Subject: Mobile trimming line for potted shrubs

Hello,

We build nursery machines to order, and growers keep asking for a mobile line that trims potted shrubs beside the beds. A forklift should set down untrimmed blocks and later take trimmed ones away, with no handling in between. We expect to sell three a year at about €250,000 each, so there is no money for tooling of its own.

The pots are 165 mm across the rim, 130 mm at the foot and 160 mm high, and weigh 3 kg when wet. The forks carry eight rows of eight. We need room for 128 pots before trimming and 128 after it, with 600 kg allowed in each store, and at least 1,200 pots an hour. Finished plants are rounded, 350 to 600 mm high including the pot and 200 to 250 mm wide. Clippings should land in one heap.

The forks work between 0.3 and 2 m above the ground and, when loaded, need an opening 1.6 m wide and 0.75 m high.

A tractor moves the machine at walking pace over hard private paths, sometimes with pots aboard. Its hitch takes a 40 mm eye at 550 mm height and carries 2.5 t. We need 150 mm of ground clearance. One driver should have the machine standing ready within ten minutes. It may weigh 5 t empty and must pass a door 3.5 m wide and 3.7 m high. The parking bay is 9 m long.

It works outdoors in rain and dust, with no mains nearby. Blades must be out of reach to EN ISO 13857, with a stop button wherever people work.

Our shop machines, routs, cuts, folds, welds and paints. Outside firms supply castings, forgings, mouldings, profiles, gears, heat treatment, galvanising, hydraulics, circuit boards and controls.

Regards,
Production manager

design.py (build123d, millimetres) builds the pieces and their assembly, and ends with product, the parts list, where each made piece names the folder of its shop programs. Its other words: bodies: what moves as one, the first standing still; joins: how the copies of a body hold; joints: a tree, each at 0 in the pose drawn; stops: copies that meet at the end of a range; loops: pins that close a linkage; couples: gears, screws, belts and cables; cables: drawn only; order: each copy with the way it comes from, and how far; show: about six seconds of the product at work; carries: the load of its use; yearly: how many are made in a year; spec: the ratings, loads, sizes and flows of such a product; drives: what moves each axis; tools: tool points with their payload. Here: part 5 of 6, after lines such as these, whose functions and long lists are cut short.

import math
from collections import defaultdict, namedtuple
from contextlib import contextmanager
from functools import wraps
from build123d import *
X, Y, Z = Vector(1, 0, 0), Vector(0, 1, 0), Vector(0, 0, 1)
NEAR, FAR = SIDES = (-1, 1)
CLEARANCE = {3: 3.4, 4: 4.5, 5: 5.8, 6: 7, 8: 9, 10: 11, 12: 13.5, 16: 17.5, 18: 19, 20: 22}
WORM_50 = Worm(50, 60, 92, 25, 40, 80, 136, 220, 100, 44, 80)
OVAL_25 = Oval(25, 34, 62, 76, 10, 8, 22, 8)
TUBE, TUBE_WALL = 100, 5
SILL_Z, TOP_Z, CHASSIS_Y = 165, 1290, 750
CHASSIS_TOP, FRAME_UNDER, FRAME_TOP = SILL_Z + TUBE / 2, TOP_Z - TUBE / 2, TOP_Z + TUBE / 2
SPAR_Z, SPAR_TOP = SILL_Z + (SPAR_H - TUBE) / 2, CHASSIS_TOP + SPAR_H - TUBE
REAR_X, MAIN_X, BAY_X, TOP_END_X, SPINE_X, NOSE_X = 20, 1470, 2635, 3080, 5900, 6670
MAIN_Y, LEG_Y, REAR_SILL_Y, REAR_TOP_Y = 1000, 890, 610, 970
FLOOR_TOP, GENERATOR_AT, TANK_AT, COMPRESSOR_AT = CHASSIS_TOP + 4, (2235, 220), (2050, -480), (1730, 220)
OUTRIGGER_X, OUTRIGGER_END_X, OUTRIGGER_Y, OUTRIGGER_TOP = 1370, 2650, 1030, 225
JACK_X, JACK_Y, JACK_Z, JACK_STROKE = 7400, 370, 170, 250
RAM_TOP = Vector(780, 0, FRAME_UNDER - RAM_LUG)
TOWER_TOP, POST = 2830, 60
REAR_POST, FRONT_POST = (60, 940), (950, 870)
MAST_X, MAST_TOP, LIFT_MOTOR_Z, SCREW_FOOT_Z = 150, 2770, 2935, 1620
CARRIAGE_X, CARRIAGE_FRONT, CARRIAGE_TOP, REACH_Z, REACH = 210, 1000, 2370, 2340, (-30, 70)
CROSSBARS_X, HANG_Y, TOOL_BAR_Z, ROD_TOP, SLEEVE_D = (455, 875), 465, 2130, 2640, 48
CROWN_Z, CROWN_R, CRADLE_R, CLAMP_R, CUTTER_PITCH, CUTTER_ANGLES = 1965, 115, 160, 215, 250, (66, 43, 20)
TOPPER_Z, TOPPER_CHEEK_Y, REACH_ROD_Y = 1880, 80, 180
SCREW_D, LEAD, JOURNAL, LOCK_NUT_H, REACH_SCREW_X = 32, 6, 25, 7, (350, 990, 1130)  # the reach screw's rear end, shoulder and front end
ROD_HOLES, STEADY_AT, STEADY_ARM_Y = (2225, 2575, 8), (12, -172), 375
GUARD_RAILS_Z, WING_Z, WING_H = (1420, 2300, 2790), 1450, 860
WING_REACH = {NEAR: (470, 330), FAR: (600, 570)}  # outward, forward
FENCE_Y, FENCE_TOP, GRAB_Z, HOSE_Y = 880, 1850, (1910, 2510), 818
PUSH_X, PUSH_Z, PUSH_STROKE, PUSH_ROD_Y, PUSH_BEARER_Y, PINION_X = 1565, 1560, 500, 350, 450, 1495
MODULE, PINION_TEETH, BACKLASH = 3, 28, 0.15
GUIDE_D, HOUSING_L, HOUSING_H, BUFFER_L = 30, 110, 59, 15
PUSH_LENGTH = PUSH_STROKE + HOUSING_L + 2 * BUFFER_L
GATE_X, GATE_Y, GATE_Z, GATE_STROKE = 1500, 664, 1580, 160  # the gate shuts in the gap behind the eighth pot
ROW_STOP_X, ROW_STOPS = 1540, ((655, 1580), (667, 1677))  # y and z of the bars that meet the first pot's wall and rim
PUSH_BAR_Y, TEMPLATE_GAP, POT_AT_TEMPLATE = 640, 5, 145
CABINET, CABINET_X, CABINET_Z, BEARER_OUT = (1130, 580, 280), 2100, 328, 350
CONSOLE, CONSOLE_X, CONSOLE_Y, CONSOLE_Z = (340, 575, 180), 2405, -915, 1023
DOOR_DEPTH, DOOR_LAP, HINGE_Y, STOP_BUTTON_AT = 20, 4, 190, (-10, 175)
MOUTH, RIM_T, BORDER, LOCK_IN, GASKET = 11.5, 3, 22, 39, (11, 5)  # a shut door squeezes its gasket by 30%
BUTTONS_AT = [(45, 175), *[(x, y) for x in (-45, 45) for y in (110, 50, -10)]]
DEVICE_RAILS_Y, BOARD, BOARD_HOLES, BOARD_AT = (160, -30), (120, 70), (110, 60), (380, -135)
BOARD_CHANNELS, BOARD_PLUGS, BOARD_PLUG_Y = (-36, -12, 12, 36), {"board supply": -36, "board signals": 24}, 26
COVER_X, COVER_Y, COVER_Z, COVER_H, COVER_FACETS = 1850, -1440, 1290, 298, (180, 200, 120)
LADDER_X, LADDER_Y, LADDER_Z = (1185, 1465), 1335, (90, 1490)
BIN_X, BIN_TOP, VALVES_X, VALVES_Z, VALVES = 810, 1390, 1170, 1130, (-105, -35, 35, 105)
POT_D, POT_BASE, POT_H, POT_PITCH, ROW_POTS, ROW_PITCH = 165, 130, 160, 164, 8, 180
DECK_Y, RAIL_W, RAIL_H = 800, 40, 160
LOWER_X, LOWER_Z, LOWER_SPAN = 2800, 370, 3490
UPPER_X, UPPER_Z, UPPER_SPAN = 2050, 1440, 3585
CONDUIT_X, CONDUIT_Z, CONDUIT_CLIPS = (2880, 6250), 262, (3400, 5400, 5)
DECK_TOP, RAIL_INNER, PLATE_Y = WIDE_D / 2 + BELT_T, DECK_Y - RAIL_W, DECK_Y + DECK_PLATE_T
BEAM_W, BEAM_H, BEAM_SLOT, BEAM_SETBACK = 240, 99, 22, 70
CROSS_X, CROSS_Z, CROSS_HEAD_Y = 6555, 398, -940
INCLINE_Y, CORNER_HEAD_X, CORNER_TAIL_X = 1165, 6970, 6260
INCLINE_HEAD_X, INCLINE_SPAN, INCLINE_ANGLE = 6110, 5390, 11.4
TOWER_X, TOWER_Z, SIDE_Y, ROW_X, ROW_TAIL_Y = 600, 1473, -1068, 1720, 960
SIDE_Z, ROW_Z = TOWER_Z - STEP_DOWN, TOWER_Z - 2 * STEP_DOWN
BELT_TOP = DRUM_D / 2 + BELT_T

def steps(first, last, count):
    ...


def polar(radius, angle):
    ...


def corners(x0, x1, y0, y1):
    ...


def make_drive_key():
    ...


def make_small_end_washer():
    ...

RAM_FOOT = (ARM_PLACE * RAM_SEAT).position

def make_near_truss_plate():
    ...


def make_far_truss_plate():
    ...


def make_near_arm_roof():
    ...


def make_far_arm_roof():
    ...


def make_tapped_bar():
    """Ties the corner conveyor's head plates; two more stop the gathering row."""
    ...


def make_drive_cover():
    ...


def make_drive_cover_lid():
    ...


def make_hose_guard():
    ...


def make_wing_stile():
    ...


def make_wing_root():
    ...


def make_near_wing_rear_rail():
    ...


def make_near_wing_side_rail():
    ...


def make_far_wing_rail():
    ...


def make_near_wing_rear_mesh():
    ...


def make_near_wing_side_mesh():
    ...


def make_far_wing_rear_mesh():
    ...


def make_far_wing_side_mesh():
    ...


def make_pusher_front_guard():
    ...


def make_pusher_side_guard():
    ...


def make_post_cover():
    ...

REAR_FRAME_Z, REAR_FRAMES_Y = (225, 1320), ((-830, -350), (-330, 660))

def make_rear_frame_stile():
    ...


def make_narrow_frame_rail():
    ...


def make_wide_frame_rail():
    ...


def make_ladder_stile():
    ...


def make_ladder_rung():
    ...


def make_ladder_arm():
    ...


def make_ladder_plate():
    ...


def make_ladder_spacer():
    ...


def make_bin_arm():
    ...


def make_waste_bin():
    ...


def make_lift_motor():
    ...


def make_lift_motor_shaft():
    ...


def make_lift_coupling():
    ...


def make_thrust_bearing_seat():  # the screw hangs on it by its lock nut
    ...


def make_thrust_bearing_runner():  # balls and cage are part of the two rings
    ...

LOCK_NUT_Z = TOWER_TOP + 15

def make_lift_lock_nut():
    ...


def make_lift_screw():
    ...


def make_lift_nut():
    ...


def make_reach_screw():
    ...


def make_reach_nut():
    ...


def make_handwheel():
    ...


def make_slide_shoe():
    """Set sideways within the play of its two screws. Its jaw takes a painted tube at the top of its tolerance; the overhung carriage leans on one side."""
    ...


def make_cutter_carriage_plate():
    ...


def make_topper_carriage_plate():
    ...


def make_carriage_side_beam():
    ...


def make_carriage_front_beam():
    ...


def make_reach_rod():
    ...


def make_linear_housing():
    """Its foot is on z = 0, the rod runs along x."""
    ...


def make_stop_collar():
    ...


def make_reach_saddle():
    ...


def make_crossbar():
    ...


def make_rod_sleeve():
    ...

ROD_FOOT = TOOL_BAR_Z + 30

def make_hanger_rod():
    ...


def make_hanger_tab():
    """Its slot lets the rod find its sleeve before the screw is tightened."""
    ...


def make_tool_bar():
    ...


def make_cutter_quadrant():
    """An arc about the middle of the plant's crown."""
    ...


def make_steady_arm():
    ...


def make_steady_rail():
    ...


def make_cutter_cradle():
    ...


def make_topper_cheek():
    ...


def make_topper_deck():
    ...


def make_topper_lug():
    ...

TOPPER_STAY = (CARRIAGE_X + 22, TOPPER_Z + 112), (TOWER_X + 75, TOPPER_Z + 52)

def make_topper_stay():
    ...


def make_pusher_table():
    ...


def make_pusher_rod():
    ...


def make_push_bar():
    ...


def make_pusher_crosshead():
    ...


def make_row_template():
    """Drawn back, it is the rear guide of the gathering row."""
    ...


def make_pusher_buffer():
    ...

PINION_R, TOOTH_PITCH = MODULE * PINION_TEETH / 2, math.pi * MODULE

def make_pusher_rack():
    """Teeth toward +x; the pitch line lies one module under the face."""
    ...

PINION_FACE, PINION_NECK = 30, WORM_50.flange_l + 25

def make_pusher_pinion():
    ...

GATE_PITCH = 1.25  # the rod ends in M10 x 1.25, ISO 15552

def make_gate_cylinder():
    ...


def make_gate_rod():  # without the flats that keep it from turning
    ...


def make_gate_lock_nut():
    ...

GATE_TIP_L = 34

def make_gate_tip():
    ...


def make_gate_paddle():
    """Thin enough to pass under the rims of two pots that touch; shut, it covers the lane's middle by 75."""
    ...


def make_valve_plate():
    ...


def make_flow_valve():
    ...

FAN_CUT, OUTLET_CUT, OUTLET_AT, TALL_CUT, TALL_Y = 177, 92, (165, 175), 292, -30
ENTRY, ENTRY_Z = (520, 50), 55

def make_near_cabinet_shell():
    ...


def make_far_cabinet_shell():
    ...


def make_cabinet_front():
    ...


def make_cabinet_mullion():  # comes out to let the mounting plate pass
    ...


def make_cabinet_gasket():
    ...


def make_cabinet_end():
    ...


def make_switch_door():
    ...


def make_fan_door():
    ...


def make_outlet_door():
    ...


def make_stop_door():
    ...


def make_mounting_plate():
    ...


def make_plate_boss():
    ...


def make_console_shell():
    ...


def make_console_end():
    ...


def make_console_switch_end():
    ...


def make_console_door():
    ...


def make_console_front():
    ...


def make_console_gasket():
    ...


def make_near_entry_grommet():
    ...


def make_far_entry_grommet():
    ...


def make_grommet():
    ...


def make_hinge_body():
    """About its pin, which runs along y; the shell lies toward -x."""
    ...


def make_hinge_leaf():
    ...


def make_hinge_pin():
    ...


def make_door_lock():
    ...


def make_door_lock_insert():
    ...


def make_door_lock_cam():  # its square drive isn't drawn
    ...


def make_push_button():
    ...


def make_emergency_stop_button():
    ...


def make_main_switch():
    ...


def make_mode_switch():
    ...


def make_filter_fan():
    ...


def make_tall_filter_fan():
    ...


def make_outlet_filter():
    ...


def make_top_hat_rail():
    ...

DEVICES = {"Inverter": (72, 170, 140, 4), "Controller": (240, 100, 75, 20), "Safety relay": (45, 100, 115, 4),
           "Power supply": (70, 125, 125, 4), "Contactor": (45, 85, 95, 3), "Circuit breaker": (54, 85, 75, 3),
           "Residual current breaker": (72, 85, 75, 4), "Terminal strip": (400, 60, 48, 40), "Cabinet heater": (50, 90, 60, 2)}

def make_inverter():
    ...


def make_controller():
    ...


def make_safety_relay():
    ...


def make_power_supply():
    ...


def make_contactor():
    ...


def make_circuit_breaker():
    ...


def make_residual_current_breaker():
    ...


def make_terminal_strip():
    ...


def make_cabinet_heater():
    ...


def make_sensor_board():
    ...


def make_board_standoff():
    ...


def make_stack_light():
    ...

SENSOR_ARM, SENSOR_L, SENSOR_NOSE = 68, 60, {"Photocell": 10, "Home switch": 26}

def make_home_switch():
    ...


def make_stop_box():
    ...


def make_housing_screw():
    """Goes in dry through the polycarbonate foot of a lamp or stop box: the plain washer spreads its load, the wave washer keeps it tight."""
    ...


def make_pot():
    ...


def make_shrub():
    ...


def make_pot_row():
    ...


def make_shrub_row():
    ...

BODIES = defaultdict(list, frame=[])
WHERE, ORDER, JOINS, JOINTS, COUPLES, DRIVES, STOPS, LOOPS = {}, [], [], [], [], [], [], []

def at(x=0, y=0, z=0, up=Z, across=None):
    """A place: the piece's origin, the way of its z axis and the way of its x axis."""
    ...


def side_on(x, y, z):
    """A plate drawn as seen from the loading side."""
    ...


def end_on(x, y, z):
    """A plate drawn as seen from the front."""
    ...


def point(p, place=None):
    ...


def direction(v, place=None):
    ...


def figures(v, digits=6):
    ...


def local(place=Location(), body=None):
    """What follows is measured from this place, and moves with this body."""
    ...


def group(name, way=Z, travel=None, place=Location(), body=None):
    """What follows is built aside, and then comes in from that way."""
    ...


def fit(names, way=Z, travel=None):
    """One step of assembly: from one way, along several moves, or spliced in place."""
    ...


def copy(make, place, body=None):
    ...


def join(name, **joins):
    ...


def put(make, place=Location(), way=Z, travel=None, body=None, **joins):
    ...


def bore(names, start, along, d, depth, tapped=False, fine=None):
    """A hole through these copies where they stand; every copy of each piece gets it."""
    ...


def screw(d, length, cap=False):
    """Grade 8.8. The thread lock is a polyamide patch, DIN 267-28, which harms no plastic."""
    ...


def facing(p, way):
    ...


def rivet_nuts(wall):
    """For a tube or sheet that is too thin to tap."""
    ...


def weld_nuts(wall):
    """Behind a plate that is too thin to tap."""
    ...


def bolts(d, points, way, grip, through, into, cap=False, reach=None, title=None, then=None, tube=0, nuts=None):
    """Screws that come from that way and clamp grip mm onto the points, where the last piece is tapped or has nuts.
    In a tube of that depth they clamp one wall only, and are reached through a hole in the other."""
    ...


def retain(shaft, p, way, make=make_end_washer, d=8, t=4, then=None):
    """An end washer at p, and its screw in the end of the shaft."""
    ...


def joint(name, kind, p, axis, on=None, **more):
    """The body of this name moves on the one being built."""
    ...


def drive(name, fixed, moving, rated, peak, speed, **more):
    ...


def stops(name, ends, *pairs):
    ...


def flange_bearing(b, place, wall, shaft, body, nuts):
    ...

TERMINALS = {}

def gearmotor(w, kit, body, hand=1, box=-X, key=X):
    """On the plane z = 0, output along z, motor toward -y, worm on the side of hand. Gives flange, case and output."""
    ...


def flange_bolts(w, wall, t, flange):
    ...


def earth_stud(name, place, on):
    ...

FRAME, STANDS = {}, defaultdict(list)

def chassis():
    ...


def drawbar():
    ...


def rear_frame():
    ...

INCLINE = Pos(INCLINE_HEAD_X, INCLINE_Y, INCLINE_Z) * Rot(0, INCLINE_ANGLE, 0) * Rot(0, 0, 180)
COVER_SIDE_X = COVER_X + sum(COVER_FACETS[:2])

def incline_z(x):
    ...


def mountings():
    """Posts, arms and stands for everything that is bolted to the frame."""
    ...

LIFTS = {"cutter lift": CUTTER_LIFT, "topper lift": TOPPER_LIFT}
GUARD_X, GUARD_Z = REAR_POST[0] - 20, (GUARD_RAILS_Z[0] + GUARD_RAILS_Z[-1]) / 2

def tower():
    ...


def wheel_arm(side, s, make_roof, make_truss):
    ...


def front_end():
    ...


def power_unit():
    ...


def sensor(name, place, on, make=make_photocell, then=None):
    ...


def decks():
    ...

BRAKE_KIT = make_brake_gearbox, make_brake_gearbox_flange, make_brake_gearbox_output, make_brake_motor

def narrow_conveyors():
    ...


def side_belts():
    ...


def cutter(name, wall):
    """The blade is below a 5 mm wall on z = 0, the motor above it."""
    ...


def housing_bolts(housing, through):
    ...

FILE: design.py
def tool_bar(x, front):
    """Hangs by two rods: the front one carries the cutters, the rear one a rail that steadies the crowns."""
    with group(f"tool bar {x}", -Z, 320):
        bar = put(make_tool_bar, at(x, 25 - HANG_Y, TOOL_BAR_Z, Y))
        if front:
            for y in [k * CUTTER_PITCH + s * 68 for k in (-1, 0, 1) for s in SIDES]:
                put(make_cutter_quadrant, side_on(TOWER_X, y, CROWN_Z), Y, 900, weld=bar)
        else:
            arms = [put(make_steady_arm, side_on(x, s * STEADY_ARM_Y, TOOL_BAR_Z), Y * s, weld=bar) for s in SIDES]
            put(make_steady_rail, at(x + STEADY_AT[0], -STEADY_ARM_Y - 25, TOOL_BAR_Z + STEADY_AT[1], Y), Y, 850, weld=arms)
        for s in SIDES:
            put(make_hanger_tab, at(x, s * HANG_Y, ROD_FOOT - 5, Z, Y * s), weld=bar)
            rod = put(make_hanger_rod, at(x, s * HANG_Y, ROD_FOOT))
            bolts(12, [(x, s * HANG_Y, ROD_FOOT)], -Z, 10, [], rod, reach=18)
            for z in steps(*ROD_HOLES):
                bore(rod, (x, s * HANG_Y - 15, z), Y, CLEARANCE[8], 30)
        for k, angle in enumerate(CUTTER_ANGLES * front):
            with local(Pos(TOWER_X, (k - 1) * CUTTER_PITCH, CROWN_Z) * Rot(0, 90 - angle, 0)):
                with group(f"cutter {k + 1}", -Z, 120, Pos(0, 0, CRADLE_R)):
                    cradle = put(make_cutter_cradle)
                    cutter(f"cutter {k + 1}", cradle)
                for s in SIDES:
                    bolts(8, [(u, s * 65, z) for z, u in (polar(CLAMP_R, -7), polar(CLAMP_R, 7))], Y * s, 6, [], cradle, nuts=weld_nuts(5))


def cutter_carriage(back):
    """Cutters and steady rail ride on two rods; the handwheel opens and closes them together about the plant."""
    beams = [put(make_carriage_side_beam, at(CARRIAGE_X, s * 290, CARRIAGE_TOP - 60, X), X, weld=back) for s in SIDES]
    front = put(make_carriage_front_beam, at(CARRIAGE_FRONT + 30, -330, CARRIAGE_TOP - 40, Y), X, weld=beams)
    carriers = {x: joint(name, "slide", (x, 0, REACH_Z), X * k) for k, x, name in zip(SIDES, CROSSBARS_X, ("rail reach", "cutter reach"))}
    handwheel = joint("reach handwheel", "hinge", (CARRIAGE_FRONT, 0, REACH_Z), -X, range=[c * 360 / LEAD for c in REACH])
    housings = defaultdict(list)
    for s in SIDES:
        with local(Pos(0, s * REACH_ROD_Y, REACH_Z)):
            with group(f"reach rod {s}"):
                rod = put(make_reach_rod, at(CARRIAGE_X, 0, 0, X))
                collar = put(make_stop_collar, at(CROSSBARS_X[1] + REACH[0] - HOUSING_L / 2, 0, 0, -X), X, 250, clamp=rod)
                for k, x in zip(SIDES, CROSSBARS_X):
                    housings[x].append(put(make_linear_housing, at(x, 0, CARRIAGE_TOP - REACH_Z, -Z), X * k, 350, carriers[x]))
            bolts(10, [X * CARRIAGE_X], -X, 10, back, rod, reach=15)
            bolts(8, [X * CARRIAGE_FRONT], X, 4, front, rod, reach=18, tube=60)
    with local(Pos(0, 0, REACH_Z)):
        bore(front, X * CARRIAGE_FRONT, X, 28, 60)
        spindle = copy(make_reach_screw, at(REACH_SCREW_X[0], 0, 0, X), handwheel)
        nuts = {x: copy(make_reach_nut, at(x, 0, 0, X, Z), carriers[x]) for x in CROSSBARS_X}  # the rear one is left-handed
        fit([spindle, *nuts.values()], [X * -135, Z * 200])
        flange_bearing(OVAL_25, at(CARRIAGE_FRONT + 60, 0, 0, X), front, spindle, handwheel, rivet_nuts(4))
        put(make_handwheel, at(CARRIAGE_FRONT + 92, 0, 0, X), X, body=handwheel, clamp=spindle)
    COUPLES.extend({"follows": carriers[x], "drive": handwheel, "ratio": LEAD / 360, "between": [nut, spindle], "unit": True} for x, nut in nuts.items())
    stops(handwheel, [c * 360 / LEAD for c in REACH], (housings[CROSSBARS_X[1]][-1], collar), (housings[CROSSBARS_X[1]][-1], front))
    z = CARRIAGE_TOP + 30
    for x, carrier in carriers.items():
        with local(body=carrier):
            with group(f"crossbar {x}"):
                saddle = put(make_reach_saddle, at(x, 0, CARRIAGE_TOP + 5))
                bar = put(make_crossbar, at(x, SLEEVE_D / 2 - HANG_Y, z, Y), weld=saddle)
                sleeves = [put(make_rod_sleeve, at(x, s * HANG_Y, z - 45, Z, X * s), Y * s, weld=bar) for s in SIDES]
            for housing in housings[x]:
                housing_bolts(housing, saddle)
            bolts(8, [(x, y, CARRIAGE_TOP) for y in (-28, 28)], Z, 50, [saddle, bar], nuts[x], reach=14)
            tool_bar(x, x == CROSSBARS_X[1])
            for s, collet in zip(SIDES, sleeves):
                # The lower screw passes into one of the rod's cross holes and carries it; the upper one clamps it
                for level, length, head in ((z - 25, 30, SLEEVE_D / 2), (z, 20, 35)):
                    bore(collet, (x, s * (HANG_Y + SLEEVE_D / 2), level), Y * -s, 8, 12, True)
                    put(screw(8, length), facing((x, s * (HANG_Y + head), level), Y * s), Y * s, length + 4)


def topper_carriage(back):
    cheeks = [put(make_topper_cheek, side_on(CARRIAGE_X, s * TOPPER_CHEEK_Y, TOPPER_Z), X, weld=back) for s in SIDES]
    with group("topper", X, None, Pos(TOWER_X, 0, TOPPER_Z)):
        deck = put(make_topper_deck, at(0, 0, 2.5))
        lugs = [put(make_topper_lug, side_on(75, s * TOPPER_CHEEK_Y, 40), weld=deck) for s in SIDES]
        cutter("topper", deck)
    for s, cheek, lug in zip(SIDES, cheeks, lugs):
        bolts(6, [(CARRIAGE_X + x, s * TOPPER_CHEEK_Y, TOPPER_Z) for x in (70, 125)], Z, 5, deck, cheek, reach=10)
        ends = [Vector(x, s * (TOPPER_CHEEK_Y + 6), z) for x, z in TOPPER_STAY]
        stay = put(make_topper_stay, at(*((ends[0] + ends[1]) / 2 + Y * s * 3), -Y, ends[1] - ends[0]), Y * s)
        for end, into in zip(ends, (cheek, lug)):
            bolts(8, [end], Y * s, 6, stay, into)


def lift_axis(name, make_plate, carriage):
    lift, head, pedestal = LIFTS[name], FRAME["mast head"], FRAME["pedestal", LIFTS[name]]
    with local(Pos(MAST_X, lift.y)):
        joint(name, "slide", (0, 0, lift.nut), Z, range=list(lift.range))
        turning = joint(f"{name} screw", "hinge", (0, 0, MAST_TOP), -Z)
        bore(head, Z * MAST_TOP, Z, 28, TOWER_TOP - MAST_TOP)
        bearing = flange_bearing(OVAL_25, at(0, 0, MAST_TOP, -Z, Y), head, [], turning, rivet_nuts(5))
        spindle, nut = copy(make_lift_screw, at(0, 0, SCREW_FOOT_Z), turning), copy(make_lift_nut, at(0, 0, lift.nut), name)
        fit([spindle, nut], [Z * -150, X * 150])
        fit([copy(make_thrust_bearing_seat, at(0, 0, TOWER_TOP)), copy(make_thrust_bearing_runner, at(0, 0, TOWER_TOP + 7.5), turning)])
        put(make_lift_lock_nut, at(0, 0, LOCK_NUT_Z), body=turning)
        coupling = put(make_lift_coupling, at(0, 0, LIFT_MOTOR_Z - 80), body=turning, clamp=spindle)
        case, shaft = copy(make_lift_motor, at(0, 0, LIFT_MOTOR_Z)), copy(make_lift_motor_shaft, at(0, 0, LIFT_MOTOR_Z - 48), turning)
        fit([case, shaft])
        bolts(8, [(0, y, LIFT_MOTOR_Z) for y in (-46, 46)], Z, 12, case, pedestal, cap=True, nuts=weld_nuts(5))
        join(bearing, clamp=spindle)
        TERMINALS[f"{name} encoder"] = point((0, -22.5, LIFT_MOTOR_Z + 148)), -Y
        for s in SIDES:
            TERMINALS[name, s] = point((48, s * 13, LIFT_MOTOR_Z + 98 + s * 12)), X
        join(coupling, clamp=shaft)
    with local(Pos(0, lift.y), name):
        face, levels = CARRIAGE_X - 10, (lift.bottom + 22, lift.top - 22)
        shoes = {(s, z): put(make_slide_shoe, at(MAST_X, s * (lift.half - POST / 2), z, Z * s), [Y * s * -30, X * 150]) for s in SIDES for z in levels}
        with group(f"{name} carriage", X, 100):
            back = put(make_plate, end_on(CARRIAGE_X - 5, 0, lift.bottom))
            carriage(back)
        for (s, z), shoe in shoes.items():
            bolts(8, [(face, s * (lift.half - y), z) for y in (45, 75)], X, 10, back, shoe, reach=20)
        bolts(8, [(face, y, lift.nut) for y in (-28, 28)], X, 10, back, nut, reach=14)
    s = NEAR if lift.y > 0 else FAR
    with local(Pos(CARRIAGE_X - 5 - SENSOR_ARM, lift.y + s * (lift.half + POST / 2), lift.top + lift.range[1] - 20)):
        sensor(f"{name} switch", at(up=Y * s, across=Z * s), FRAME["column", lift, s], make_home_switch)
    COUPLES.append({"follows": turning, "drive": name, "ratio": 360 / LEAD, "between": [spindle, nut], "unit": True})
    stops(name, lift.range, *[(back, stop) for stop in FRAME["stops", lift]])
    drive(name, case, shaft, 4000, 6000, 20)  # port reliefs of 30 bar leave the motor 19 N m; the screw locks itself


def pusher():
    name, rear = joint("pusher", "slide", (PUSH_X, 0, PUSH_Z), X, range=[0, PUSH_STROKE]), PUSH_X - PUSH_LENGTH
    turning, rack_y = joint("pusher pinion", "hinge", (PINION_X, 0, PUSH_Z), Z), MODULE - 15 - PINION_R
    with group("pusher", [Z * 190, X * 800], place=Pos(0, 0, PUSH_Z)):
        table = put(make_pusher_table, at(PINION_X, 0, -35))
        with local(at(PINION_X, 0, -40, -Z, Y)):
            flange, case, output = gearmotor(WORM_50, BRAKE_KIT, turning, key=-X)
            flange_bolts(WORM_50, table, 10, flange)
        with local(at(PINION_X, 0, PINION_FACE / 2, -Z, -Y), turning):
            with group("pinion", -Z):
                pinion = put(make_pusher_pinion)
                put(make_drive_key, at(0, 0, PINION_FACE + PINION_NECK + 40), X, press=pinion)
            retain(pinion, Z * (PINION_FACE + PINION_NECK + WORM_50.width), Z)
        housings = [put(make_linear_housing, at(PINION_X, s * PUSH_ROD_Y, -30)) for s in SIDES]
        for housing in housings:
            housing_bolts(housing, table)
        with local(body=name):
            members = {s * PUSH_ROD_Y: put(make_pusher_rod, at(rear, s * PUSH_ROD_Y, 0, X), -X) for s in SIDES}
            for y, rod in members.items():
                buffers = [put(make_pusher_buffer, at(x, y, 0, -way), way, 30, glue=rod) for x, way in ((PUSH_X, X), (rear, -X))]
            members[rack_y] = rack = put(make_pusher_rack, at(PUSH_X, rack_y, 0, -X, Y))
            bar = put(make_push_bar, at(PUSH_X + 7.5, -PUSH_BAR_Y, 0, Y), X)
            crosshead = put(make_pusher_crosshead, at(rear - 7.5, -PUSH_ROD_Y - 30, 0, Y), -X)
            for y, member in members.items():
                bolts(10, [(PUSH_X, y, 0)], X, 15, bar, member)
                bolts(10, [(rear, y, 0)], -X, 15, crosshead, member)
            template = put(make_row_template, at(PUSH_X + 7.5, 0, 32.5))
            seats = [Vector(PUSH_X + 7.5, k * POT_PITCH, 25) for k in (-3, -1, 1, 3)]
            fit([copy(make_small_end_washer, Pos(seat + Z * 15)) for seat in seats])
            bolts(6, seats, Z, 18, template, bar, reach=10)
    for s, bearer in zip(SIDES, FRAME["pusher bearers"]):
        bolts(8, [(PINION_X + x, s * PUSH_BEARER_Y, PUSH_Z - 40) for x in (-95, 45)], Z, 10, table, bearer, nuts=rivet_nuts(4))
    COUPLES.append({"follows": turning, "drive": name, "ratio": math.degrees(1 / PINION_R), "between": [pinion, rack]})
    stops(name, (0, PUSH_STROKE), *[(buffer, housings[-1]) for buffer in buffers])
    drive(name, case, output, 1400, 2600, 290, brake=True)


def gate():
    name, stand_ = joint("gate", "slide", (GATE_X, -GATE_Y, GATE_Z), X, range=[0, GATE_STROKE]), FRAME["gate stand"]
    with local(end_on(GATE_X - 4, -GATE_Y, GATE_Z)):
        parts = copy(make_gate_cylinder, at()), copy(make_gate_rod, at(0, 0, -GATE_STROKE - 50), name)
        fit(parts, -Z, 170)
        bolts(6, corners(-16.25, 16.25, -16.25, 16.25), Z, 8, stand_, parts[0])  # ISO 15552, bore 32
        put(make_gate_lock_nut, at(0, 0, 20), travel=30, body=name)
        with group("gate paddle", Z, 30, Pos(0, 0, 25), name):
            tip = put(make_gate_tip)
            bore(tip, (0, 0, 0), Z, 10, 20, True, GATE_PITCH)
            put(make_gate_paddle, at(0, 0, GATE_TIP_L, -X, Z), weld=tip)
        sensor("pot counter", at(0, 46, 0, -Z, -Y), stand_, then=Z * 200)
    drive(name, *parts, 290, 480, 300)
    stops(name, (0, GATE_STROKE), parts, parts)
    for y, z in ROW_STOPS:
        bolts(8, [(ROW_STOP_X + 4, y, z)], -X, 8, FRAME["row stop stand"], put(make_tapped_bar, at(ROW_STOP_X + 4, y, z, X)), reach=12)
    sensor("pusher switch", at(ROW_STOP_X - 4, PUSH_BAR_Y - 16, PUSH_Z - SENSOR_ARM, -X, -Y), FRAME["row stop stand"], make_home_switch, Z * 200)


# ---------------------------------------------------------------- Layout: cabinets, guards and fittings
INVERTERS = {NEAR: ("tower belt", "exit turn", "row turn", "side belt", "row belt", "flap drive", "lower transfer", "cross belt"),
             FAR: ("corner belt", "hood turn", "incline belt", "lower belt", "upper belt", "pusher", "front spin belt", "entry turn", "rear spin belt")}
DOOR_SHIFT = DOOR_LAP / 2 + 1  # of a door's middle from that of its bay
DOORS, HINGE_SIDE, ENTRIES = {-1: "left door", 1: "right door"}, {}, []


def panel_mount(make, x, y, panel):
    bore(panel, (x, y, 0), -Z, 22.5, 2)
    TERMINALS[put(make, at(x, y), travel=60, clamp=panel)] = point((x, y, -45)), direction(-Z)


def hinge_place(size, k, y):
    return at(k * (size[0] / 2 + DOOR_LAP + 5), y, size[2] - 5.5, Z, X * k)


def housing_of(size, make_shell, make_ends, hinged):
    """Its back lies on z = 0, and it is open toward +z. Gives the shell, its ends, and the hinges on each."""
    shell = put(make_shell)
    ends = {k: put(make, at(k * (size[0] / 2 - 1), 0, (size[2] + MOUTH) / 2, X, Z), X * k, weld=shell) for k, make in zip(SIDES, make_ends)}
    hinges = {k: {y: put(make_hinge_body, hinge_place(size, k, y), X * k, weld=ends[k]) for y in (-HINGE_Y, HINGE_Y)} for k in hinged}
    return shell, list(ends.values()), hinges


@contextmanager
def hung_door(name, size, k, width, make_door, make_gasket, hinges, catch):
    """Hinged at the end k, and shut by two cams. What follows is measured from the middle of the bay that it covers."""
    pin = hinge_place(size, k, 0).position
    locks = {f"{name} {which} lock": y for which, y in (("lower", -HINGE_Y), ("upper", HINGE_Y))}
    joint(name, "hinge", pin, Y * k, range=[0, 90], after=dict.fromkeys(locks, 90))
    swing, HINGE_SIDE[name] = JOINTS[-1], point(pin - X * k * 70).X
    bay = Pos(k * (size[0] - width) / 2, 0, size[2] + DOOR_DEPTH)
    with group(name, [X * k * 13, Z * 200], place=bay, body=name):
        leaf = put(make_door, at(k * DOOR_SHIFT, 0, 0, -Z, X * k))
        for y in hinges:
            put(make_hinge_leaf, bay.inverse() * hinge_place(size, k, y), X * k, weld=leaf)
        earth_stud((name, "earth"), at(k * (width / 2 - 125), -100, -2, -Z), leaf)
        put(make_gasket, at(0, 0, -2, -Z), -Z, glue=leaf)
        yield leaf
        for lock, y in locks.items():
            with local(at(k * (LOCK_IN - width / 2), y, 0, Z, X * -k)):
                bore(leaf, (0, 0, 0), -Z, 22.5, 2)
                parts = [copy(make_door_lock, at()), copy(make_door_lock_insert, at(0, 0, -18.1), lock)]
                fit(parts, travel=30)
                join(parts[0], clamp=leaf)
                bore(parts[1], Z * -18.1, Z, 5, 10, True)
                cam = put(make_door_lock_cam, way=-Z, body=lock)
                joint(lock, "hinge", (0, 0, 0), Z, holds_by=parts)  # the stops inside it aren't drawn
    swing["holds_by"] = [cam, catch]
    for y, hinge in hinges.items():
        with local(hinge_place(size, k, y)):
            put(make_hinge_pin, at(0, -22.7, 0, Y), Y, 50, press=hinge)
    stops(name, [90], (hinge, leaf))


def device_rail(side, y, back, devices):
    """Devices are named by their job; each has a row of terminals above and below its face."""
    rail, x = put(make_top_hat_rail, at(0, y)), -500
    bolts(4, [(u, y, 0) for u in (-480, 0, 480)], Z, 1, rail, back, nuts=rivet_nuts(3))
    for job, make in devices.items():
        width, height, depth, _ = DEVICES[make.piece]
        put(make, at(x + width / 2, y), clamp=rail)
        for row, k in (("in", 1), ("out", -1)):
            TERMINALS[side, job, row] = point((x + width / 2, y + k * 0.4 * height, 0.75 * depth)), direction(Z)
        x += width + 6


def sensor_board(back):
    with local(Pos(*BOARD_AT)):
        holes = corners(-BOARD_HOLES[0] / 2, BOARD_HOLES[0] / 2, -BOARD_HOLES[1] / 2, BOARD_HOLES[1] / 2)
        for x, y in holes:
            bore(back, (x, y, 0), -Z, 4.2, 3)
            put(make_board_standoff, at(x, y, -3), press=back)
        put(make_sensor_board, at(0, 0, 9))
        for k, x in enumerate(BOARD_CHANNELS):
            TERMINALS["channel", k] = point((x, -BOARD_PLUG_Y, 18)), direction(Z)
        for name, x in BOARD_PLUGS.items():
            TERMINALS[name] = point((x, BOARD_PLUG_Y, 18)), direction(Z)
        fit([copy(screw(3, 6, True), at(x, y, 10.6)) for x, y in holes])


def cabinet(side, s, make_shell, make_entry, rails, doors):
    w, h, depth = CABINET
    with local(at(CABINET_X, s * DECK_Y, CABINET_Z + h / 2, Y * s, X * -s)):
        with group(f"{side} cabinet", travel=300):
            shell, ends, hinges = housing_of(CABINET, make_shell, [make_cabinet_end] * 2, SIDES)
            bosses = {(x, y): put(make_plate_boss, at(x, y, 2), weld=shell) for x, y in corners(-515, 515, -170, 250)}
            earth_stud((s, "earth"), at(-100, 2 - h / 2, 210, Y), shell)
            posts = {k: put(make_plate_boss, at(0, k * (h / 2 - 2), depth - 14, Y * -k), Y * -k, 100, weld=shell) for k in SIDES}
            put(make_cabinet_front, at(0, 0, depth + MOUTH + RIM_T / 2), weld=[shell, *ends])
            ENTRIES.append(put(make_entry, at(0, ENTRY_Z - h / 2), -Z, clamp=shell))
            back = put(make_mounting_plate, at(0, 40, 23.5), travel=300)
            for (x, y), stud in bosses.items():
                bolts(6, [(x, y, 22)], Z, 3, back, stud)
            with local(Pos(0, 0, 25)):
                for y, devices in zip(DEVICE_RAILS_Y, rails):
                    device_rail(s, y, back, devices)
                if s == NEAR:
                    sensor_board(back)
            mullion = put(make_cabinet_mullion, at(0, 0, depth + MOUTH + RIM_T, -Z))
            for k, post in posts.items():
                bolts(6, [(0, k * (h / 2 - BORDER), depth - 14)], Y * -k, RIM_T, mullion, post, then=Z * 60 + X * 200)
        for k, bearer in zip(SIDES, FRAME["bearers", s]):
            bolts(8, [(k * BEARER_OUT, -h / 2, z) for z in (90, 210)], Y, 2, shell, bearer, then=Y * 120 + Z * 300, nuts=rivet_nuts(4))
        for k, (make_door, make_vent, vent_at, controls) in zip(SIDES, doors):
            with hung_door(f"{side} {DOORS[k]}", CABINET, k, w / 2, make_door, make_cabinet_gasket, hinges[k], mullion) as leaf:
                TERMINALS[put(make_vent, Pos(k * DOOR_SHIFT, 0) * at(*vent_at), clamp=leaf)] = point((0, 0, -60)), direction(-Z)
                for make, x, y in controls:
                    panel_mount(make, x, y, leaf)
        if s == NEAR:
            with local(at(w / 2 - 38, h / 2, 100, Y)):
                bolts(4, [(0, -27, 0), (0, 27, 0)], Z, 6, put(make_stack_light, way=X), shell, title=make_housing_screw, nuts=rivet_nuts(2))
                bore(shell, (0, 0, 0), -Z, 12, 2)
                TERMINALS["stack light"] = point((0, 0, 0)), -Z


def console():
    w, h, depth = CONSOLE
    with local(side_on(CONSOLE_X, CONSOLE_Y, CONSOLE_Z + h / 2)):
        with group("console"):
            shell, ends, hinges = housing_of(CONSOLE, make_console_shell, (make_console_end, make_console_switch_end), [1])
            front = put(make_console_front, at(0, 0, depth + MOUTH + RIM_T / 2), weld=[shell, *ends])
            put(make_grommet, at(0, ENTRY_Z - h / 2, -4), -Z, clamp=shell)
            with local(at(w / 2, 120, depth / 2, X, -Z)):
                panel_mount(make_mode_switch, 0, 0, ends[1])
        bolts(8, [(x, y + TOP_Z - CONSOLE_Z - h / 2, 0) for x, y in corners(-75, 75, -55, 55)], Z, 2, shell, FRAME["console plate"])
        with hung_door("console door", CONSOLE, 1, w, make_console_door, make_console_gasket, hinges[1], front) as leaf:
            panel_mount(make_emergency_stop_button, *STOP_BUTTON_AT, leaf)
            for x, y in BUTTONS_AT:
                panel_mount(make_push_button, x, y, leaf)


def stop_box(name, place, on, wall):
    with local(place):
        bolts(4, [(0, y, 0) for y in (-44, 44)], Z, 5, put(make_stop_box), on, title=make_housing_screw, nuts=rivet_nuts(wall))
        TERMINALS[name] = point((34, 0, 25)), direction(X)


def controls():
    each = dict.fromkeys
    cabinet("near", NEAR, make_near_cabinet_shell, make_near_entry_grommet,
            ({**each(INVERTERS[NEAR], make_inverter), "24 V": make_power_supply, "safety": make_safety_relay, "PLC": make_controller},
             {"RCD": make_residual_current_breaker, **each(("Q1", "Q2", "Q3"), make_circuit_breaker), "terminals": make_terminal_strip,
              **each(("K1", "K2", "K3"), make_contactor), "heater": make_cabinet_heater}),
            ((make_switch_door, make_outlet_filter, (-OUTLET_AT[0], OUTLET_AT[1]), [(make_main_switch, -190, -200)]),
             (make_fan_door, make_filter_fan, (0, 0), [(make_push_button, x, 200) for x in (90, 170)])))
    cabinet("far", FAR, make_far_cabinet_shell, make_far_entry_grommet,
            (each(INVERTERS[FAR], make_inverter),
             {**each(("Q4", "Q5", "Q6"), make_circuit_breaker), "K4": make_contactor, "terminals": make_terminal_strip, "heater": make_cabinet_heater}),
            ((make_stop_door, make_tall_filter_fan, (0, TALL_Y), [(make_emergency_stop_button, -110, 200)]), (make_outlet_door, make_tall_filter_fan, (0, TALL_Y), [])))
    console()
    with local(side_on(VALVES_X, -LEG_Y - TUBE / 2, VALVES_Z)):
        with group("flow valves"):
            base = put(make_valve_plate, at(0, 45, 2))
            for x in VALVES:
                bolts(6, [(x - 18, -22, 4), (x + 18, 22, 4)], -Z, 4, base, put(make_flow_valve, at(x, 0, 4)))
        bolts(8, [(x, 135, 0) for x in (-145, 145)], Z, 4, base, FRAME["outer top", NEAR], nuts=rivet_nuts(TUBE_WALL))
    for s in SIDES:
        post = FRAME["pivot post", s]
        cover = put(make_post_cover, side_on(MAIN_X, s * (MAIN_Y + 1.5), 750), Y * s)
        bolts(8, [(MAIN_X, s * MAIN_Y, z) for z in steps(450, 1050, 3)], Y * s, 3, cover, post, nuts=rivet_nuts(TUBE_WALL))
    stop_box("valve stop", at(MAIN_X, -MAIN_Y, 1170, -Y, X), FRAME["pivot post", NEAR], TUBE_WALL)


def wing(side, s, make_rear_rail, make_side_rail, make_rear_mesh, make_side_mesh):
    """A guard round the end of the tower belt; it is measured from the outer face of its post."""
    out, (reach, forward) = Y * s, WING_REACH[s]
    with local(Pos(REAR_POST[0], s * (REAR_POST[1] + POST / 2), WING_Z)):
        with group(f"{side} wing", out):
            root = put(make_wing_root, at(0, s * 15, 0, Z, X * s))
            rear = [put(make_rear_rail, at(0, s * 30, z, out), out, weld=root) for z in (15, WING_H - 15)]
            knee = put(make_wing_stile, at(0, s * (reach - 15)), out, weld=rear)
            flank = [put(make_side_rail, at(15, s * (reach - 15), z, X), X, weld=knee) for z in (15, WING_H - 15)]
            put(make_wing_stile, at(forward, s * (reach - 15)), X, weld=flank)
            put(make_rear_mesh, end_on(-16, s * reach / 2, WING_H / 2), -X, weld=rear)
            put(make_side_mesh, side_on(forward / 2, s * (reach + 1), WING_H / 2), out, weld=flank)
        bolts(8, [(0, 0, z) for z in (100, WING_H - 100)], out, 3, root, FRAME["rear post", s], then=X * 80, tube=30, nuts=rivet_nuts(4))


def ladder():
    face, foot_z = OUTRIGGER_Y + 30, OUTRIGGER_TOP - 70
    seats = [Vector(x, INCLINE_Y + BEAM_W / 2, incline_z(x) + BEAM_SLOT / math.cos(math.radians(INCLINE_ANGLE))) for x in LADDER_X]
    with group("ladder", Y):
        stiles = [put(make_ladder_stile, at(LADDER_X[0], LADDER_Y, LADDER_Z[0]))]
        rungs = [put(make_ladder_rung, at(LADDER_X[0] + 15, LADDER_Y, z, X), X, weld=stiles) for z in steps(LADDER_Z[0] + 15, LADDER_Z[1] - 15, 6)[:-1]]
        stiles.append(put(make_ladder_stile, at(LADDER_X[1], LADDER_Y, LADDER_Z[0]), X, weld=rungs))
        arm = put(make_ladder_arm, at(LADDER_X[1], face + 8, foot_z, Y), -Y, weld=stiles[1])
        foot = put(make_ladder_plate, side_on(LADDER_X[1], face + 4, foot_z), -Y, weld=arm)
        for seat, stile in zip(seats, stiles):
            put(make_ladder_spacer, at(*seat, Y), -Y, weld=stile)
        hanger = put(make_bin_arm, at(LADDER_X[0] - 15, LADDER_Y, BIN_TOP - 35, -X), -X, weld=stiles[0])
    bolts(8, [(LADDER_X[1] + x, face, foot_z + z) for x, z in corners(-45, 45, -30, 30)], Y, 8, foot, FRAME["outrigger", FAR], nuts=rivet_nuts(4))
    for seat, stile in zip(seats, stiles):
        bolts(8, [seat], Y, LADDER_Y + 15 - seat.Y, stile, FRAME["incline belt"], reach=14)
    tub = put(make_waste_bin, at(BIN_X, LADDER_Y + 15, BIN_TOP), Y)
    stop_box("ladder stop", at(LADDER_X[0] - 110, LADDER_Y + 15, BIN_TOP - 35, Y, -Z), hanger, 3)
    bolts(6, [(BIN_X + x, LADDER_Y + 15, BIN_TOP - 35) for x in (-60, 60)], Y, 3, tub, hanger, nuts=rivet_nuts(3))

def guards():
    """The tower is open where the plants pass: nobody may stand on the machine or reach in while the cutters run."""
    wing("near", NEAR, make_near_wing_rear_rail, make_near_wing_side_rail, make_near_wing_rear_mesh, make_near_wing_side_mesh)
    wing("far", FAR, make_far_wing_rail, make_far_wing_rail, make_far_wing_rear_mesh, make_far_wing_side_mesh)
    for s in SIDES:
        panel = put(make_hose_guard, end_on(GUARD_X - 1, s * HOSE_Y, GUARD_Z), -X)
        for z, rail in list(zip(GUARD_RAILS_Z, FRAME["guard rails"]))[::2]:
            bolts(6, [(GUARD_X, s * HOSE_Y, z)], -X, 2, panel, rail, nuts=rivet_nuts(3))
    panel = put(make_pusher_front_guard, end_on(MAIN_X + 21, 0, FENCE_TOP - 122), X, 30)
    for s in SIDES:
        bolts(6, [(MAIN_X + 20, s * FENCE_Y, FENCE_TOP - z) for z in (70, 180)], X, 2, panel, FRAME["fence post", s], nuts=rivet_nuts(3))
    panel = put(make_pusher_side_guard, side_on((MAIN_X + FRONT_POST[0]) / 2, FENCE_Y + 21, FENCE_TOP - 255), Y, 40)
    for x, post in ((MAIN_X, "fence post"), (FRONT_POST[0], "front post")):
        bolts(6, [(x, FENCE_Y + 20, FENCE_TOP - z) for z in (100, 410)], Y, 2, panel, FRAME[post, FAR], nuts=rivet_nuts(4))
    for (y0, y1), make_rail in zip(REAR_FRAMES_Y, (make_narrow_frame_rail, make_wide_frame_rail)):
        with group(f"rear frame {y0}", -X):
            stiles = {y0 + 40: put(make_rear_frame_stile, at(0, y0 + 40, REAR_FRAME_Z[0]))}
            rails = [put(make_rail, at(0, y0 + 80, z, Y), Y, weld=stiles[y0 + 40]) for z in (REAR_FRAME_Z[0] + 40, REAR_FRAME_Z[1] - 40)]
            stiles[y1 - 40] = put(make_rear_frame_stile, at(0, y1 - 40, REAR_FRAME_Z[0]), Y, weld=rails)
        for y, stile in stiles.items():
            for z, into in ((SILL_Z + TUBE, "rear cross"), (TOP_Z, "mast bearer")):
                bolts(8, [(REAR_X, y, z)], -X, 3, stile, FRAME[into], tube=40, nuts=rivet_nuts(TUBE_WALL))
    with group("drive cover", -Y, 560, Pos(COVER_X, COVER_Y, COVER_Z)):
        cover = put(make_drive_cover, at(0, 0, 0, Y))
        put(make_drive_cover_lid, at(0, 0, COVER_H + 1), weld=cover)
    bolts(6, [(COVER_SIDE_X - 2, COVER_Y + COVER_FACETS[1] + y, COVER_Z + 20) for y in (30, 90)], X, 2, cover, FRAME["cover arm"], nuts=rivet_nuts(4))
    ladder()


# ---------------------------------------------------------------- Layout: the plants on their way
def plants(name, places, way, travel, row=False, ahead=None, arrive=Z):
    """They stand loose on a belt and leave that way, the foremost first. Gives their move."""
    move = {}
    for k, place in enumerate(places, 1):
        body = joint(f"{name} {k}", "slide", place.position, way, range=[0, travel], loose=True, after={**(ahead or {}), **move})
        with group(body, arrive, 20, place, body):
            pot = put(make_pot_row if row else make_pot)
            put(make_shrub_row if row else make_shrub, at(0, 0, POT_H - 15), rests=pot)
        move[body] = travel
    return move


# ---------------------------------------------------------------- The machine, in the order in which it is built
chassis()
drawbar()
rear_frame()
mountings()
tower()
power_unit()
wheel_arm("near", NEAR, make_near_arm_roof, make_near_truss_plate)
wheel_arm("far", FAR, make_far_arm_roof, make_far_truss_plate)
narrow_conveyors()
decks()
front_end()
side_belts()
pusher()
gate()
lift_axis("topper lift", make_topper_carriage_plate, topper_carriage)
lift_axis("cutter lift", make_cutter_carriage_plate, cutter_carriage)
controls()
guards()

FRONT_ROW_X, LAST_ROW_X, CLIMB = 6100, 2095, 1600
STEP, FEED = ROW_X + PUSH_STROKE - TEMPLATE_GAP + ROW_PITCH - LAST_ROW_X, CROSS_X - FRONT_ROW_X
LOWER_ROWS = plants("lower row", [Pos(FRONT_ROW_X - k * ROW_PITCH, 0, LOWER_Z + DECK_TOP) for k in range(9)], X, FEED, True, arrive=[Z * 20, X * -700, Y * -1600])
UPPER_ROWS = plants("upper row", [Pos(LAST_ROW_X + k * ROW_PITCH, 0, UPPER_Z + DECK_TOP) for k in (1, 0)], X, STEP, True)
FULL_ROW = plants("full row", [Pos(ROW_X, 0, ROW_Z + BELT_TOP)], X, PUSH_STROKE - TEMPLATE_GAP, True, UPPER_ROWS)
CLIMBERS = plants("climbing plant", [INCLINE * Pos(x, 0, BELT_TOP) for x in (3600, 3400)], direction(X, INCLINE), CLIMB)
TRIM_FROM, TRIM_WAY = INCLINE_Y - POT_D, 1800
plants("trimmed plant", [Pos(TOWER_X, TRIM_FROM, TOWER_Z + BELT_TOP)], -Y, TRIM_WAY, arrive=[Z * 200, X * 200])
JOINTS[-1].update(type="turn-slide", about=figures(-Z), range={"slide": [0, TRIM_WAY]})
QUEUE = [Pos(x, SIDE_Y, SIDE_Z + BELT_TOP) for x in steps(800, 1520, 5)]
plants("waiting plant", [*QUEUE, Pos(ROW_X, -GATE_Y - 100, ROW_Z + BELT_TOP), Pos(CROSS_X, DECK_Y - 30, CROSS_Z + BELT_TOP)], Z, 200)


# ---------------------------------------------------------------- Cables and hoses
CABLES, POLES = [], {s: iter(range(-190, 160, 15)) for s in SIDES}
MOTOR_LEAD, SIGNAL_LEAD, SENSOR_LEAD, MAINS_LEAD, HOSE = 8, 7, 5, 16, 20
BESIDE = {"flap drive": (0, -10, -10), "pusher pinion": (10, -10, 10), "upper belt": (-12, 12, 0), "lower belt": (-12, 12, 0)}  # a signal lead from its motor lead
EARTH = "green rubber"


def lay(d, points, finish="grey rubber", radius=None, carried_by=None, carried_from=None):
    """Straight runs with rounded corners. From that corner on, it moves with another body."""
    points = list(map(Vector, points))
    runs = [b - a for a, b in zip(points, points[1:])]
    marks = [(0, points[0], runs[0])]
    for k, (before, after) in enumerate(zip(runs, runs[1:]), 1):
        back = min(radius or 6 * d, before.length * (0.9 if k == 1 else 0.48), after.length * (0.9 if k == len(runs) - 1 else 0.48))
        marks += [(k, points[k] - before.normalized() * back, before), (k, points[k] + after.normalized() * back, after)]
    marks.append((len(runs), points[-1], runs[-1]))
    for entry in ENTRIES:
        c = WHERE[entry].position
        for a, b in zip(points, points[1:]):
            if abs(a.Z - c.Z) + abs(b.Z - c.Z) < 1 and abs(a.X - c.X) < ENTRY[0] / 2 and (a.Y - c.Y) * (b.Y - c.Y) < 0:
                bore(entry, (a.X, c.Y - 20, c.Z), Y, d, 40)
    CABLES.append({"d": d, "finish": finish, "through": [[carried_by if carried_by and k >= len(points) + carried_from else "frame", figures(p, 1), figures(way.normalized(), 3)]
                                                         for k, p, way in marks]})


def into(name, out=50):
    """The last two points of a cable that ends on this terminal."""
    p, way = TERMINALS[name]
    return [p + way * out, p]


def from_cabinet(s, z=None, y=740):
    """From the next free pole of the terminal strip out through the grommet, and up to z behind the cabinet."""
    p, entry = TERMINALS[s, "terminals", "out"][0] + X * next(POLES[s]), CABINET_Z + ENTRY_Z
    return [p, p + Y * s * 60, (p.X, p.Y + s * 60, entry), (p.X, s * y, entry)] + [(p.X, s * y, z)] * bool(z)


def door_of(terminal):
    return next((door for door in HINGE_SIDE if terminal in [*BODIES[door], (door, "earth")]), None)


def wire(*names, d=4, y=1010, finish="black rubber"):
    """Panel wiring from terminal to terminal, in a plane between devices and door. It reaches a door in a loop beside the hinges."""
    for a, b in zip(names, names[1:]):
        p, q = TERMINALS[a][0], TERMINALS[b][0]
        plane, door = math.copysign(y, p.Y), door_of(b)
        loop = [(HINGE_SIDE[door], plane, q.Z + rise) for rise in (math.copysign(150, p.Z - q.Z), 0)] if door != door_of(a) else []
        lay(d, [p, (p.X, plane, p.Z), *loop, (q.X, plane, q.Z), q], finish, carried_by=door, carried_from=-3 if loop else -4)


def panel_wiring():
    near = lambda job, row="out": (NEAR, job, row)
    wire(near("RCD", "in"), "Main switch-1", d=8)
    feeds = {NEAR: {"RCD": ("K1", "Q2"), "K1": ("K2",), "K2": ("Q1", "Q3", "terminals", "safety"), "Q2": ("24 V",), "Q3": ("K3",), "K3": ("terminals",),
                    "24 V": ("PLC", "safety", "terminals"), "safety": ("K1", "K2", "terminals"), "PLC": ("K3", "terminals", INVERTERS[NEAR][-1])},
             FAR: {"Q6": ("K4",), "K4": ("terminals",)}}
    for s, table in feeds.items():
        for source, loads in table.items():
            for load in loads:
                wire((s, source, "out"), (s, load, "in"))
    wire(*[(FAR, job, "in") for job in (INVERTERS[FAR][-1], "terminals", "Q6", "Q5", "Q4")])
    for s, breaker, jobs in ((NEAR, "Q1", INVERTERS[NEAR]), (FAR, "Q4", INVERTERS[FAR][:4]), (FAR, "Q5", INVERTERS[FAR][4:])):
        wire((s, breaker, "out"), *[(s, job, "in") for job in jobs])
    for device in ("Emergency stop button-1", "Tall filter fan-2"):  # one fan blows in, the other out
        wire((FAR, "terminals", "in"), device)
    wire(near("24 V"), "board supply")
    wire(near("PLC"), "board signals")
    lay(4, [*into(near("PLC"), 110)[::-1], *into("stack light", 70)], "black rubber")
    wire(*[(FAR, job, "in") for job in ("terminals", "Q6", "Q5", "Q4")])
    for a, b in (("Q4", INVERTERS[FAR][0]), ("Q5", INVERTERS[FAR][4]), ("Q6", "K4"), ("K4", "terminals")):
        wire((FAR, a, "out"), (FAR, b, "in"))
    for s, fan in zip(SIDES, ("Filter fan-1", "Tall filter fan-1")):
        for job in (*INVERTERS[s], "heater"):
            wire((s, job, "out"), (s, "terminals", "in"))
        wire((s, "terminals", "in"), fan)
        lay(5, [*into((s, "terminals", "out"), 150)[::-1], *into((s, "earth"), 100)], EARTH)
        for door in DOORS.values():
            wire((s, "terminals", "out"), (f"{'near' if s == NEAR else 'far'} {door}", "earth"), d=5, finish=EARTH)
    wire("Emergency stop button-2", *[f"Push button-{k}" for k in (3, 7, 8, 9, 6, 5, 4)])
    lay(4, [*into("Mode switch-1", 40)[::-1], (2490, -1005, 1300), (2450, -1005, 1300), *into("Push button-3", 65)], "black rubber", carried_by="console door", carried_from=-2)
    wire(near("PLC"), "Push button-2", "Push button-1")


def motor_leads(name, s, z, run, y=740):
    """The motor's lead, and beside it one for brake and encoder where it has them."""
    lay(MOTOR_LEAD, [*from_cabinet(s, z, y), *run, *into(name)])
    if name in BESIDE:
        shift, way = Vector(BESIDE[name]), TERMINALS[name][1]
        lay(SIGNAL_LEAD, [*from_cabinet(s, z and z + shift.Z, y + s * shift.Y * bool(z)), *[Vector(p) + shift for p in run], *[p + shift - way * shift.dot(way) for p in into(name)]])


def field_wiring():
    entry, post_y, pipe_y, over = CABINET_Z + ENTRY_Z, CHASSIS_Y - 70, -DECK_Y - 25, SPAR_TOP + 10
    lay(MAINS_LEAD, [(2235, -160, entry), (2235, -242, entry), (2560, -242, entry), (2560, -690, entry), (2320, -690, entry), (2320, -960, entry),
                     (1950, -930, entry), *into("Main switch-1", 95)], "black rubber", carried_by="near left door", carried_from=-2)
    lay(6, [*from_cabinet(NEAR, y=710), (2560, -710, entry), (2560, -620, entry), *into("frame earth", entry - CHASSIS_TOP - 15)], EARTH)
    for x, d in ((2620, MAINS_LEAD), (2650, 10)):
        lay(d, [*from_cabinet(NEAR, y=post_y), (x, -post_y, entry - 110), (x, post_y, entry - 110), *from_cabinet(FAR, y=post_y)[::-1]], "black rubber")
    lay(12, [*from_cabinet(NEAR, 832), (1820, -740, 832), (1820, -633, 832)])
    lay(MOTOR_LEAD, [*from_cabinet(NEAR, 845), (2125, -690, 845), (2125, -580, 845)])
    lay(MOTOR_LEAD, [*from_cabinet(FAR, 569), (1870, 740, 569), (1870, 180, 569), (1800, 180, 569)])
    lay(12, [*from_cabinet(NEAR, CONSOLE_Z + ENTRY_Z), (CONSOLE_X, -740, CONSOLE_Z + ENTRY_Z), (CONSOLE_X, -1000, CONSOLE_Z + ENTRY_Z),
             *[(HINGE_SIDE["console door"], -1030, z) for z in (CONSOLE_Z + ENTRY_Z, 1485)], *into("Emergency stop button-2", 70)], carried_by="console door", carried_from=-3)
    wire("Emergency stop button-2", ("console door", "earth"), finish=EARTH)  # the earth core of that cable
    # Under the side belt
    for k, name in enumerate(INVERTERS[NEAR][:6]):
        (x, y, _), z = into(name)[0], 1220 - 10 * k
        lane = -1060 - 10 * k
        on = [(1560 + 10 * k, lane, 1355), (x, lane, 1355)] + [(x, y, 1355)] * (k > 0) if x < ROW_X else [(1700, -1130, 1080), (x, y, 1050)]
        motor_leads(name, NEAR, z, [(1560 + 10 * k, -740, z), (1560 + 10 * k, lane, z), *on])
    lay(SENSOR_LEAD, [*from_cabinet(NEAR, 1150), (1545, -740, 1150), (1545, -1025, 1170), TERMINALS["valve stop"][0]])
    lay(SENSOR_LEAD, [*from_cabinet(FAR, 1170), (LADDER_X[0] - 110, 740, 1170), *into("ladder stop", BIN_TOP - 69 - 1170)])
    # Through the conduit
    for name, d, (v, w), on in (("lower transfer", MOTOR_LEAD, (-4.5, 3), [(6300, pipe_y - 5, 345)]), ("row arrival photocell", SENSOR_LEAD, (4.5, 5), [(6300, -870, 300), (6200, -870, 400)]),
                                ("cross belt", MOTOR_LEAD, (2, -5), [(6340, -865, 257), (6640, -865, 257), (6690, -834, 253)])):
        y, z = pipe_y + v, CONDUIT_Z + w
        start = from_cabinet(NEAR, y=post_y) if d == MOTOR_LEAD else from_board(0)
        lay(d, [*start, (2560, -post_y, over), (2740 + 2 * v, -post_y, over), (2740 + 2 * v, y, over), (2840, y, z), (CONDUIT_X[1] + 50, y, z), *on, *into(name)])
    lay(SENSOR_LEAD, [*from_board(1), (2703, -post_y, entry), (2703, -880, entry), *into("lower belt photocell")])
    # Through the stiffener of the upper deck
    for name, start, z in (("upper belt photocell", from_board(2, 1200), 1345), ("forklift lamp", from_cabinet(NEAR, 1190), 1335)):
        x = Vector(start[-1]).X
        lay(SENSOR_LEAD, [*start, (x, pipe_y, z - 145), (3050, pipe_y, z - 145), (3050, pipe_y, z), (5108, pipe_y, z), (5108, -940, z), (into(name)[0].X, -940, z), *into(name)])
    lay(SENSOR_LEAD, [*from_board(3, 1160), (1390, -post_y, 1160), (1390, -GATE_Y - SENSOR_ARM, 1230), *into("pot counter", 56)])
    lay(SENSOR_LEAD, [*from_cabinet(NEAR, 1110), (1290, -740, 1110), (1290, -740, GATE_Z), (1290, -GATE_Y - 23, GATE_Z)])  # the gate's reed switches
    lay(SENSOR_LEAD, [*from_cabinet(FAR, 1160), (1600, 740, 1160), (1400, PUSH_BAR_Y - 16, 1190), *into("pusher switch", 102)])
    lay(SENSOR_LEAD, [*from_cabinet(NEAR, 640), (2400, -740, 640), (2400, TANK_AT[1] - 180, 640)])  # the tank's level and temperature switches
    lay(SENSOR_LEAD, [*from_cabinet(FAR, 620), (1850, 740, 620), (1850, 340, 620), (COMPRESSOR_AT[0] + 55, 340, 620)])  # the air valves
    # Along the far rail
    far_rail = lambda k: [(2580, post_y, over), (2710 + 10 * k, post_y, over), (2710 + 10 * k, 900, over), (2900, 900, 220 + 10 * k)]
    for k, (name, motor_end) in enumerate((("incline brake", [p + Z * 25 for p in into("incline belt")]), ("incline belt", into("incline belt")),
                                           ("corner belt", [(5500, 1302, 120), (6500, 1302, 120), *into("corner belt", 150)]))):
        foot = into((name, FAR), 200)
        lay(MOTOR_LEAD if k else SIGNAL_LEAD, [*from_cabinet(FAR, y=post_y), *far_rail(k), (foot[0].X, 900, 220 + 10 * k), *foot])
        lay(MOTOR_LEAD if k else SIGNAL_LEAD, [*into((name, NEAR), 130)[::-1], *motor_end], radius=120)
    for k, (name, on) in enumerate((("hood turn", [(6300, 900, 250), (6370, 828, 288), (6946, 828, 288)]), ("beacon", [(6300, 900, 260), (6370, 840, 288), (6960, 840, 288), (6960, 840, 836)]),
                                    ("upper belt", [(5080, 900, 270), (5080, 900, 1480), (5230, 914, 1613)]), ("lower belt", [(3230, 900, 280), (3230, 914, 543)])), 3):
        motor_leads(name, FAR, None, [*far_rail(k), *on], post_y)
    # Between hopper and far wheel
    for k, (name, x, on) in enumerate((("pusher pinion", 1350, [(1350, 740, 1310), (1350, -106, 1310)]), ("entry turn", 1010, [(1010, 1482, 1200), (1010, 1482, 1770)]),
                                       ("front spin belt", 837, [(837, 815, 1190), (837, 815, 1770)]), ("rear spin belt", 363, [(363, 815, 1180), (363, 815, 1770)]))):
        motor_leads(name, FAR, 1210 - 10 * k, [(x, 740, 1210 - 10 * k), *on])
    for k, name in enumerate(LIFTS):
        x, z = 235 + 8 * k, 1140 - 8 * k
        lay(SENSOR_LEAD, [*from_cabinet(NEAR, z), (x, -740, z), (x, -770, 1400), (x - 130, -770, 1500), (x - 130, -770, 2860), (x - 150, -700, 2860),
                          (x - 150, LIFTS[name].y - 110, 2860), *into(f"{name} encoder", 88)])
        out, end = into(f"{name} switch", 30)
        lay(SENSOR_LEAD, [*from_cabinet(FAR, z), (x + 20, 740, z), (x + 20, 680, 1200), (x + 20, out.Y, 1200), (x + 20, out.Y, 1380), (150, out.Y, 1450), out - X * 55, end])


def from_board(channel, z=None):
    (out, p), entry, x, y = into(("channel", channel), 90), CABINET_Z + ENTRY_Z, 2270 + 8 * channel, 65 - CHASSIS_Y
    return [p, out, (x, out.Y, entry), (x, y, entry)] + [(x, y, z)] * bool(z)


PORTS, HOSE_PITCH = iter(steps(2012, 2288, 11)), HOSE + 4


def from_manifold(y, z):
    x = next(PORTS)
    return [(x, -535, 770), (x, y, 770), (x, y, z)]


def hose(points, d=HOSE, radius=260, **moving):
    lay(d, points, "black rubber", radius, **moving)


def riser(s, lane, foot, top):
    """Up a rear corner of the tower."""
    x, y = 120 + HOSE_PITCH * (lane // 2), s * (HOSE_Y - HOSE_PITCH * (lane % 2))
    return [(x + 150, y, foot), (x + 150, y, 1420), (x, y, 1750), (x, y, top)]


def axis_hoses():
    along = (RAM_FOOT - RAM_TOP).normalized()
    for k, (s, side) in enumerate(zip(SIDES, ("near", "far"))):
        v = HOSE_PITCH * k
        hose([*from_manifold(-690, 1195 + v), (600, -690, 1195 + v), *riser(NEAR, k, 1195 + v, 2800), (230, -730, 3080 + v), (340, -590, 3060 + v), *into(("topper lift", s), 120)])
        hose([*from_manifold(-715, 1195 + v), (600, -715, 1195 + v), *riser(NEAR, 2 + k, 1195 + v, 2700), (330, -700, 2960 + v), (370, -150, 3030 + v), (370, 120, 3100 + v),
              *into(("cutter lift", s), 140)])
        port = RAM_TOP + along * 100 + along.cross(Y) * 42 + Y * s * (LEG_Y - 20)
        for rise in (-14, 14):
            z = 1085 + 14 * k - rise
            hose([*from_manifold(-690, z), (1480, -690, z), *[(1480, 690, z)] * k, port - Y * s * 150 + along * rise, port + along * rise], 12, 90, carried_by=f"{side} ram barrel", carried_from=-1)
        hose([*from_manifold(-686, 240 + v), (2545, -686, 240 + v), (2700, 150 + v, 235), (5550, 150 + v, 235), (5730, 150 + v, SPAR_TOP + 8), (7150, 150 + v, SPAR_TOP + 8),
              (7200, JACK_Y + 8 * s, 260), (JACK_X - 40, JACK_Y + 8 * s, 260)], 12, 70)
        x = 1320 + 50 * k
        lay(6, [(1720 + v, 340, 699), (1720 + v, 340, 1180), (1500, -590, 1180), (x, -590, 1180), (x, -590, GATE_Z), (x, 23 - GATE_Y, GATE_Z)], "blue rubber")
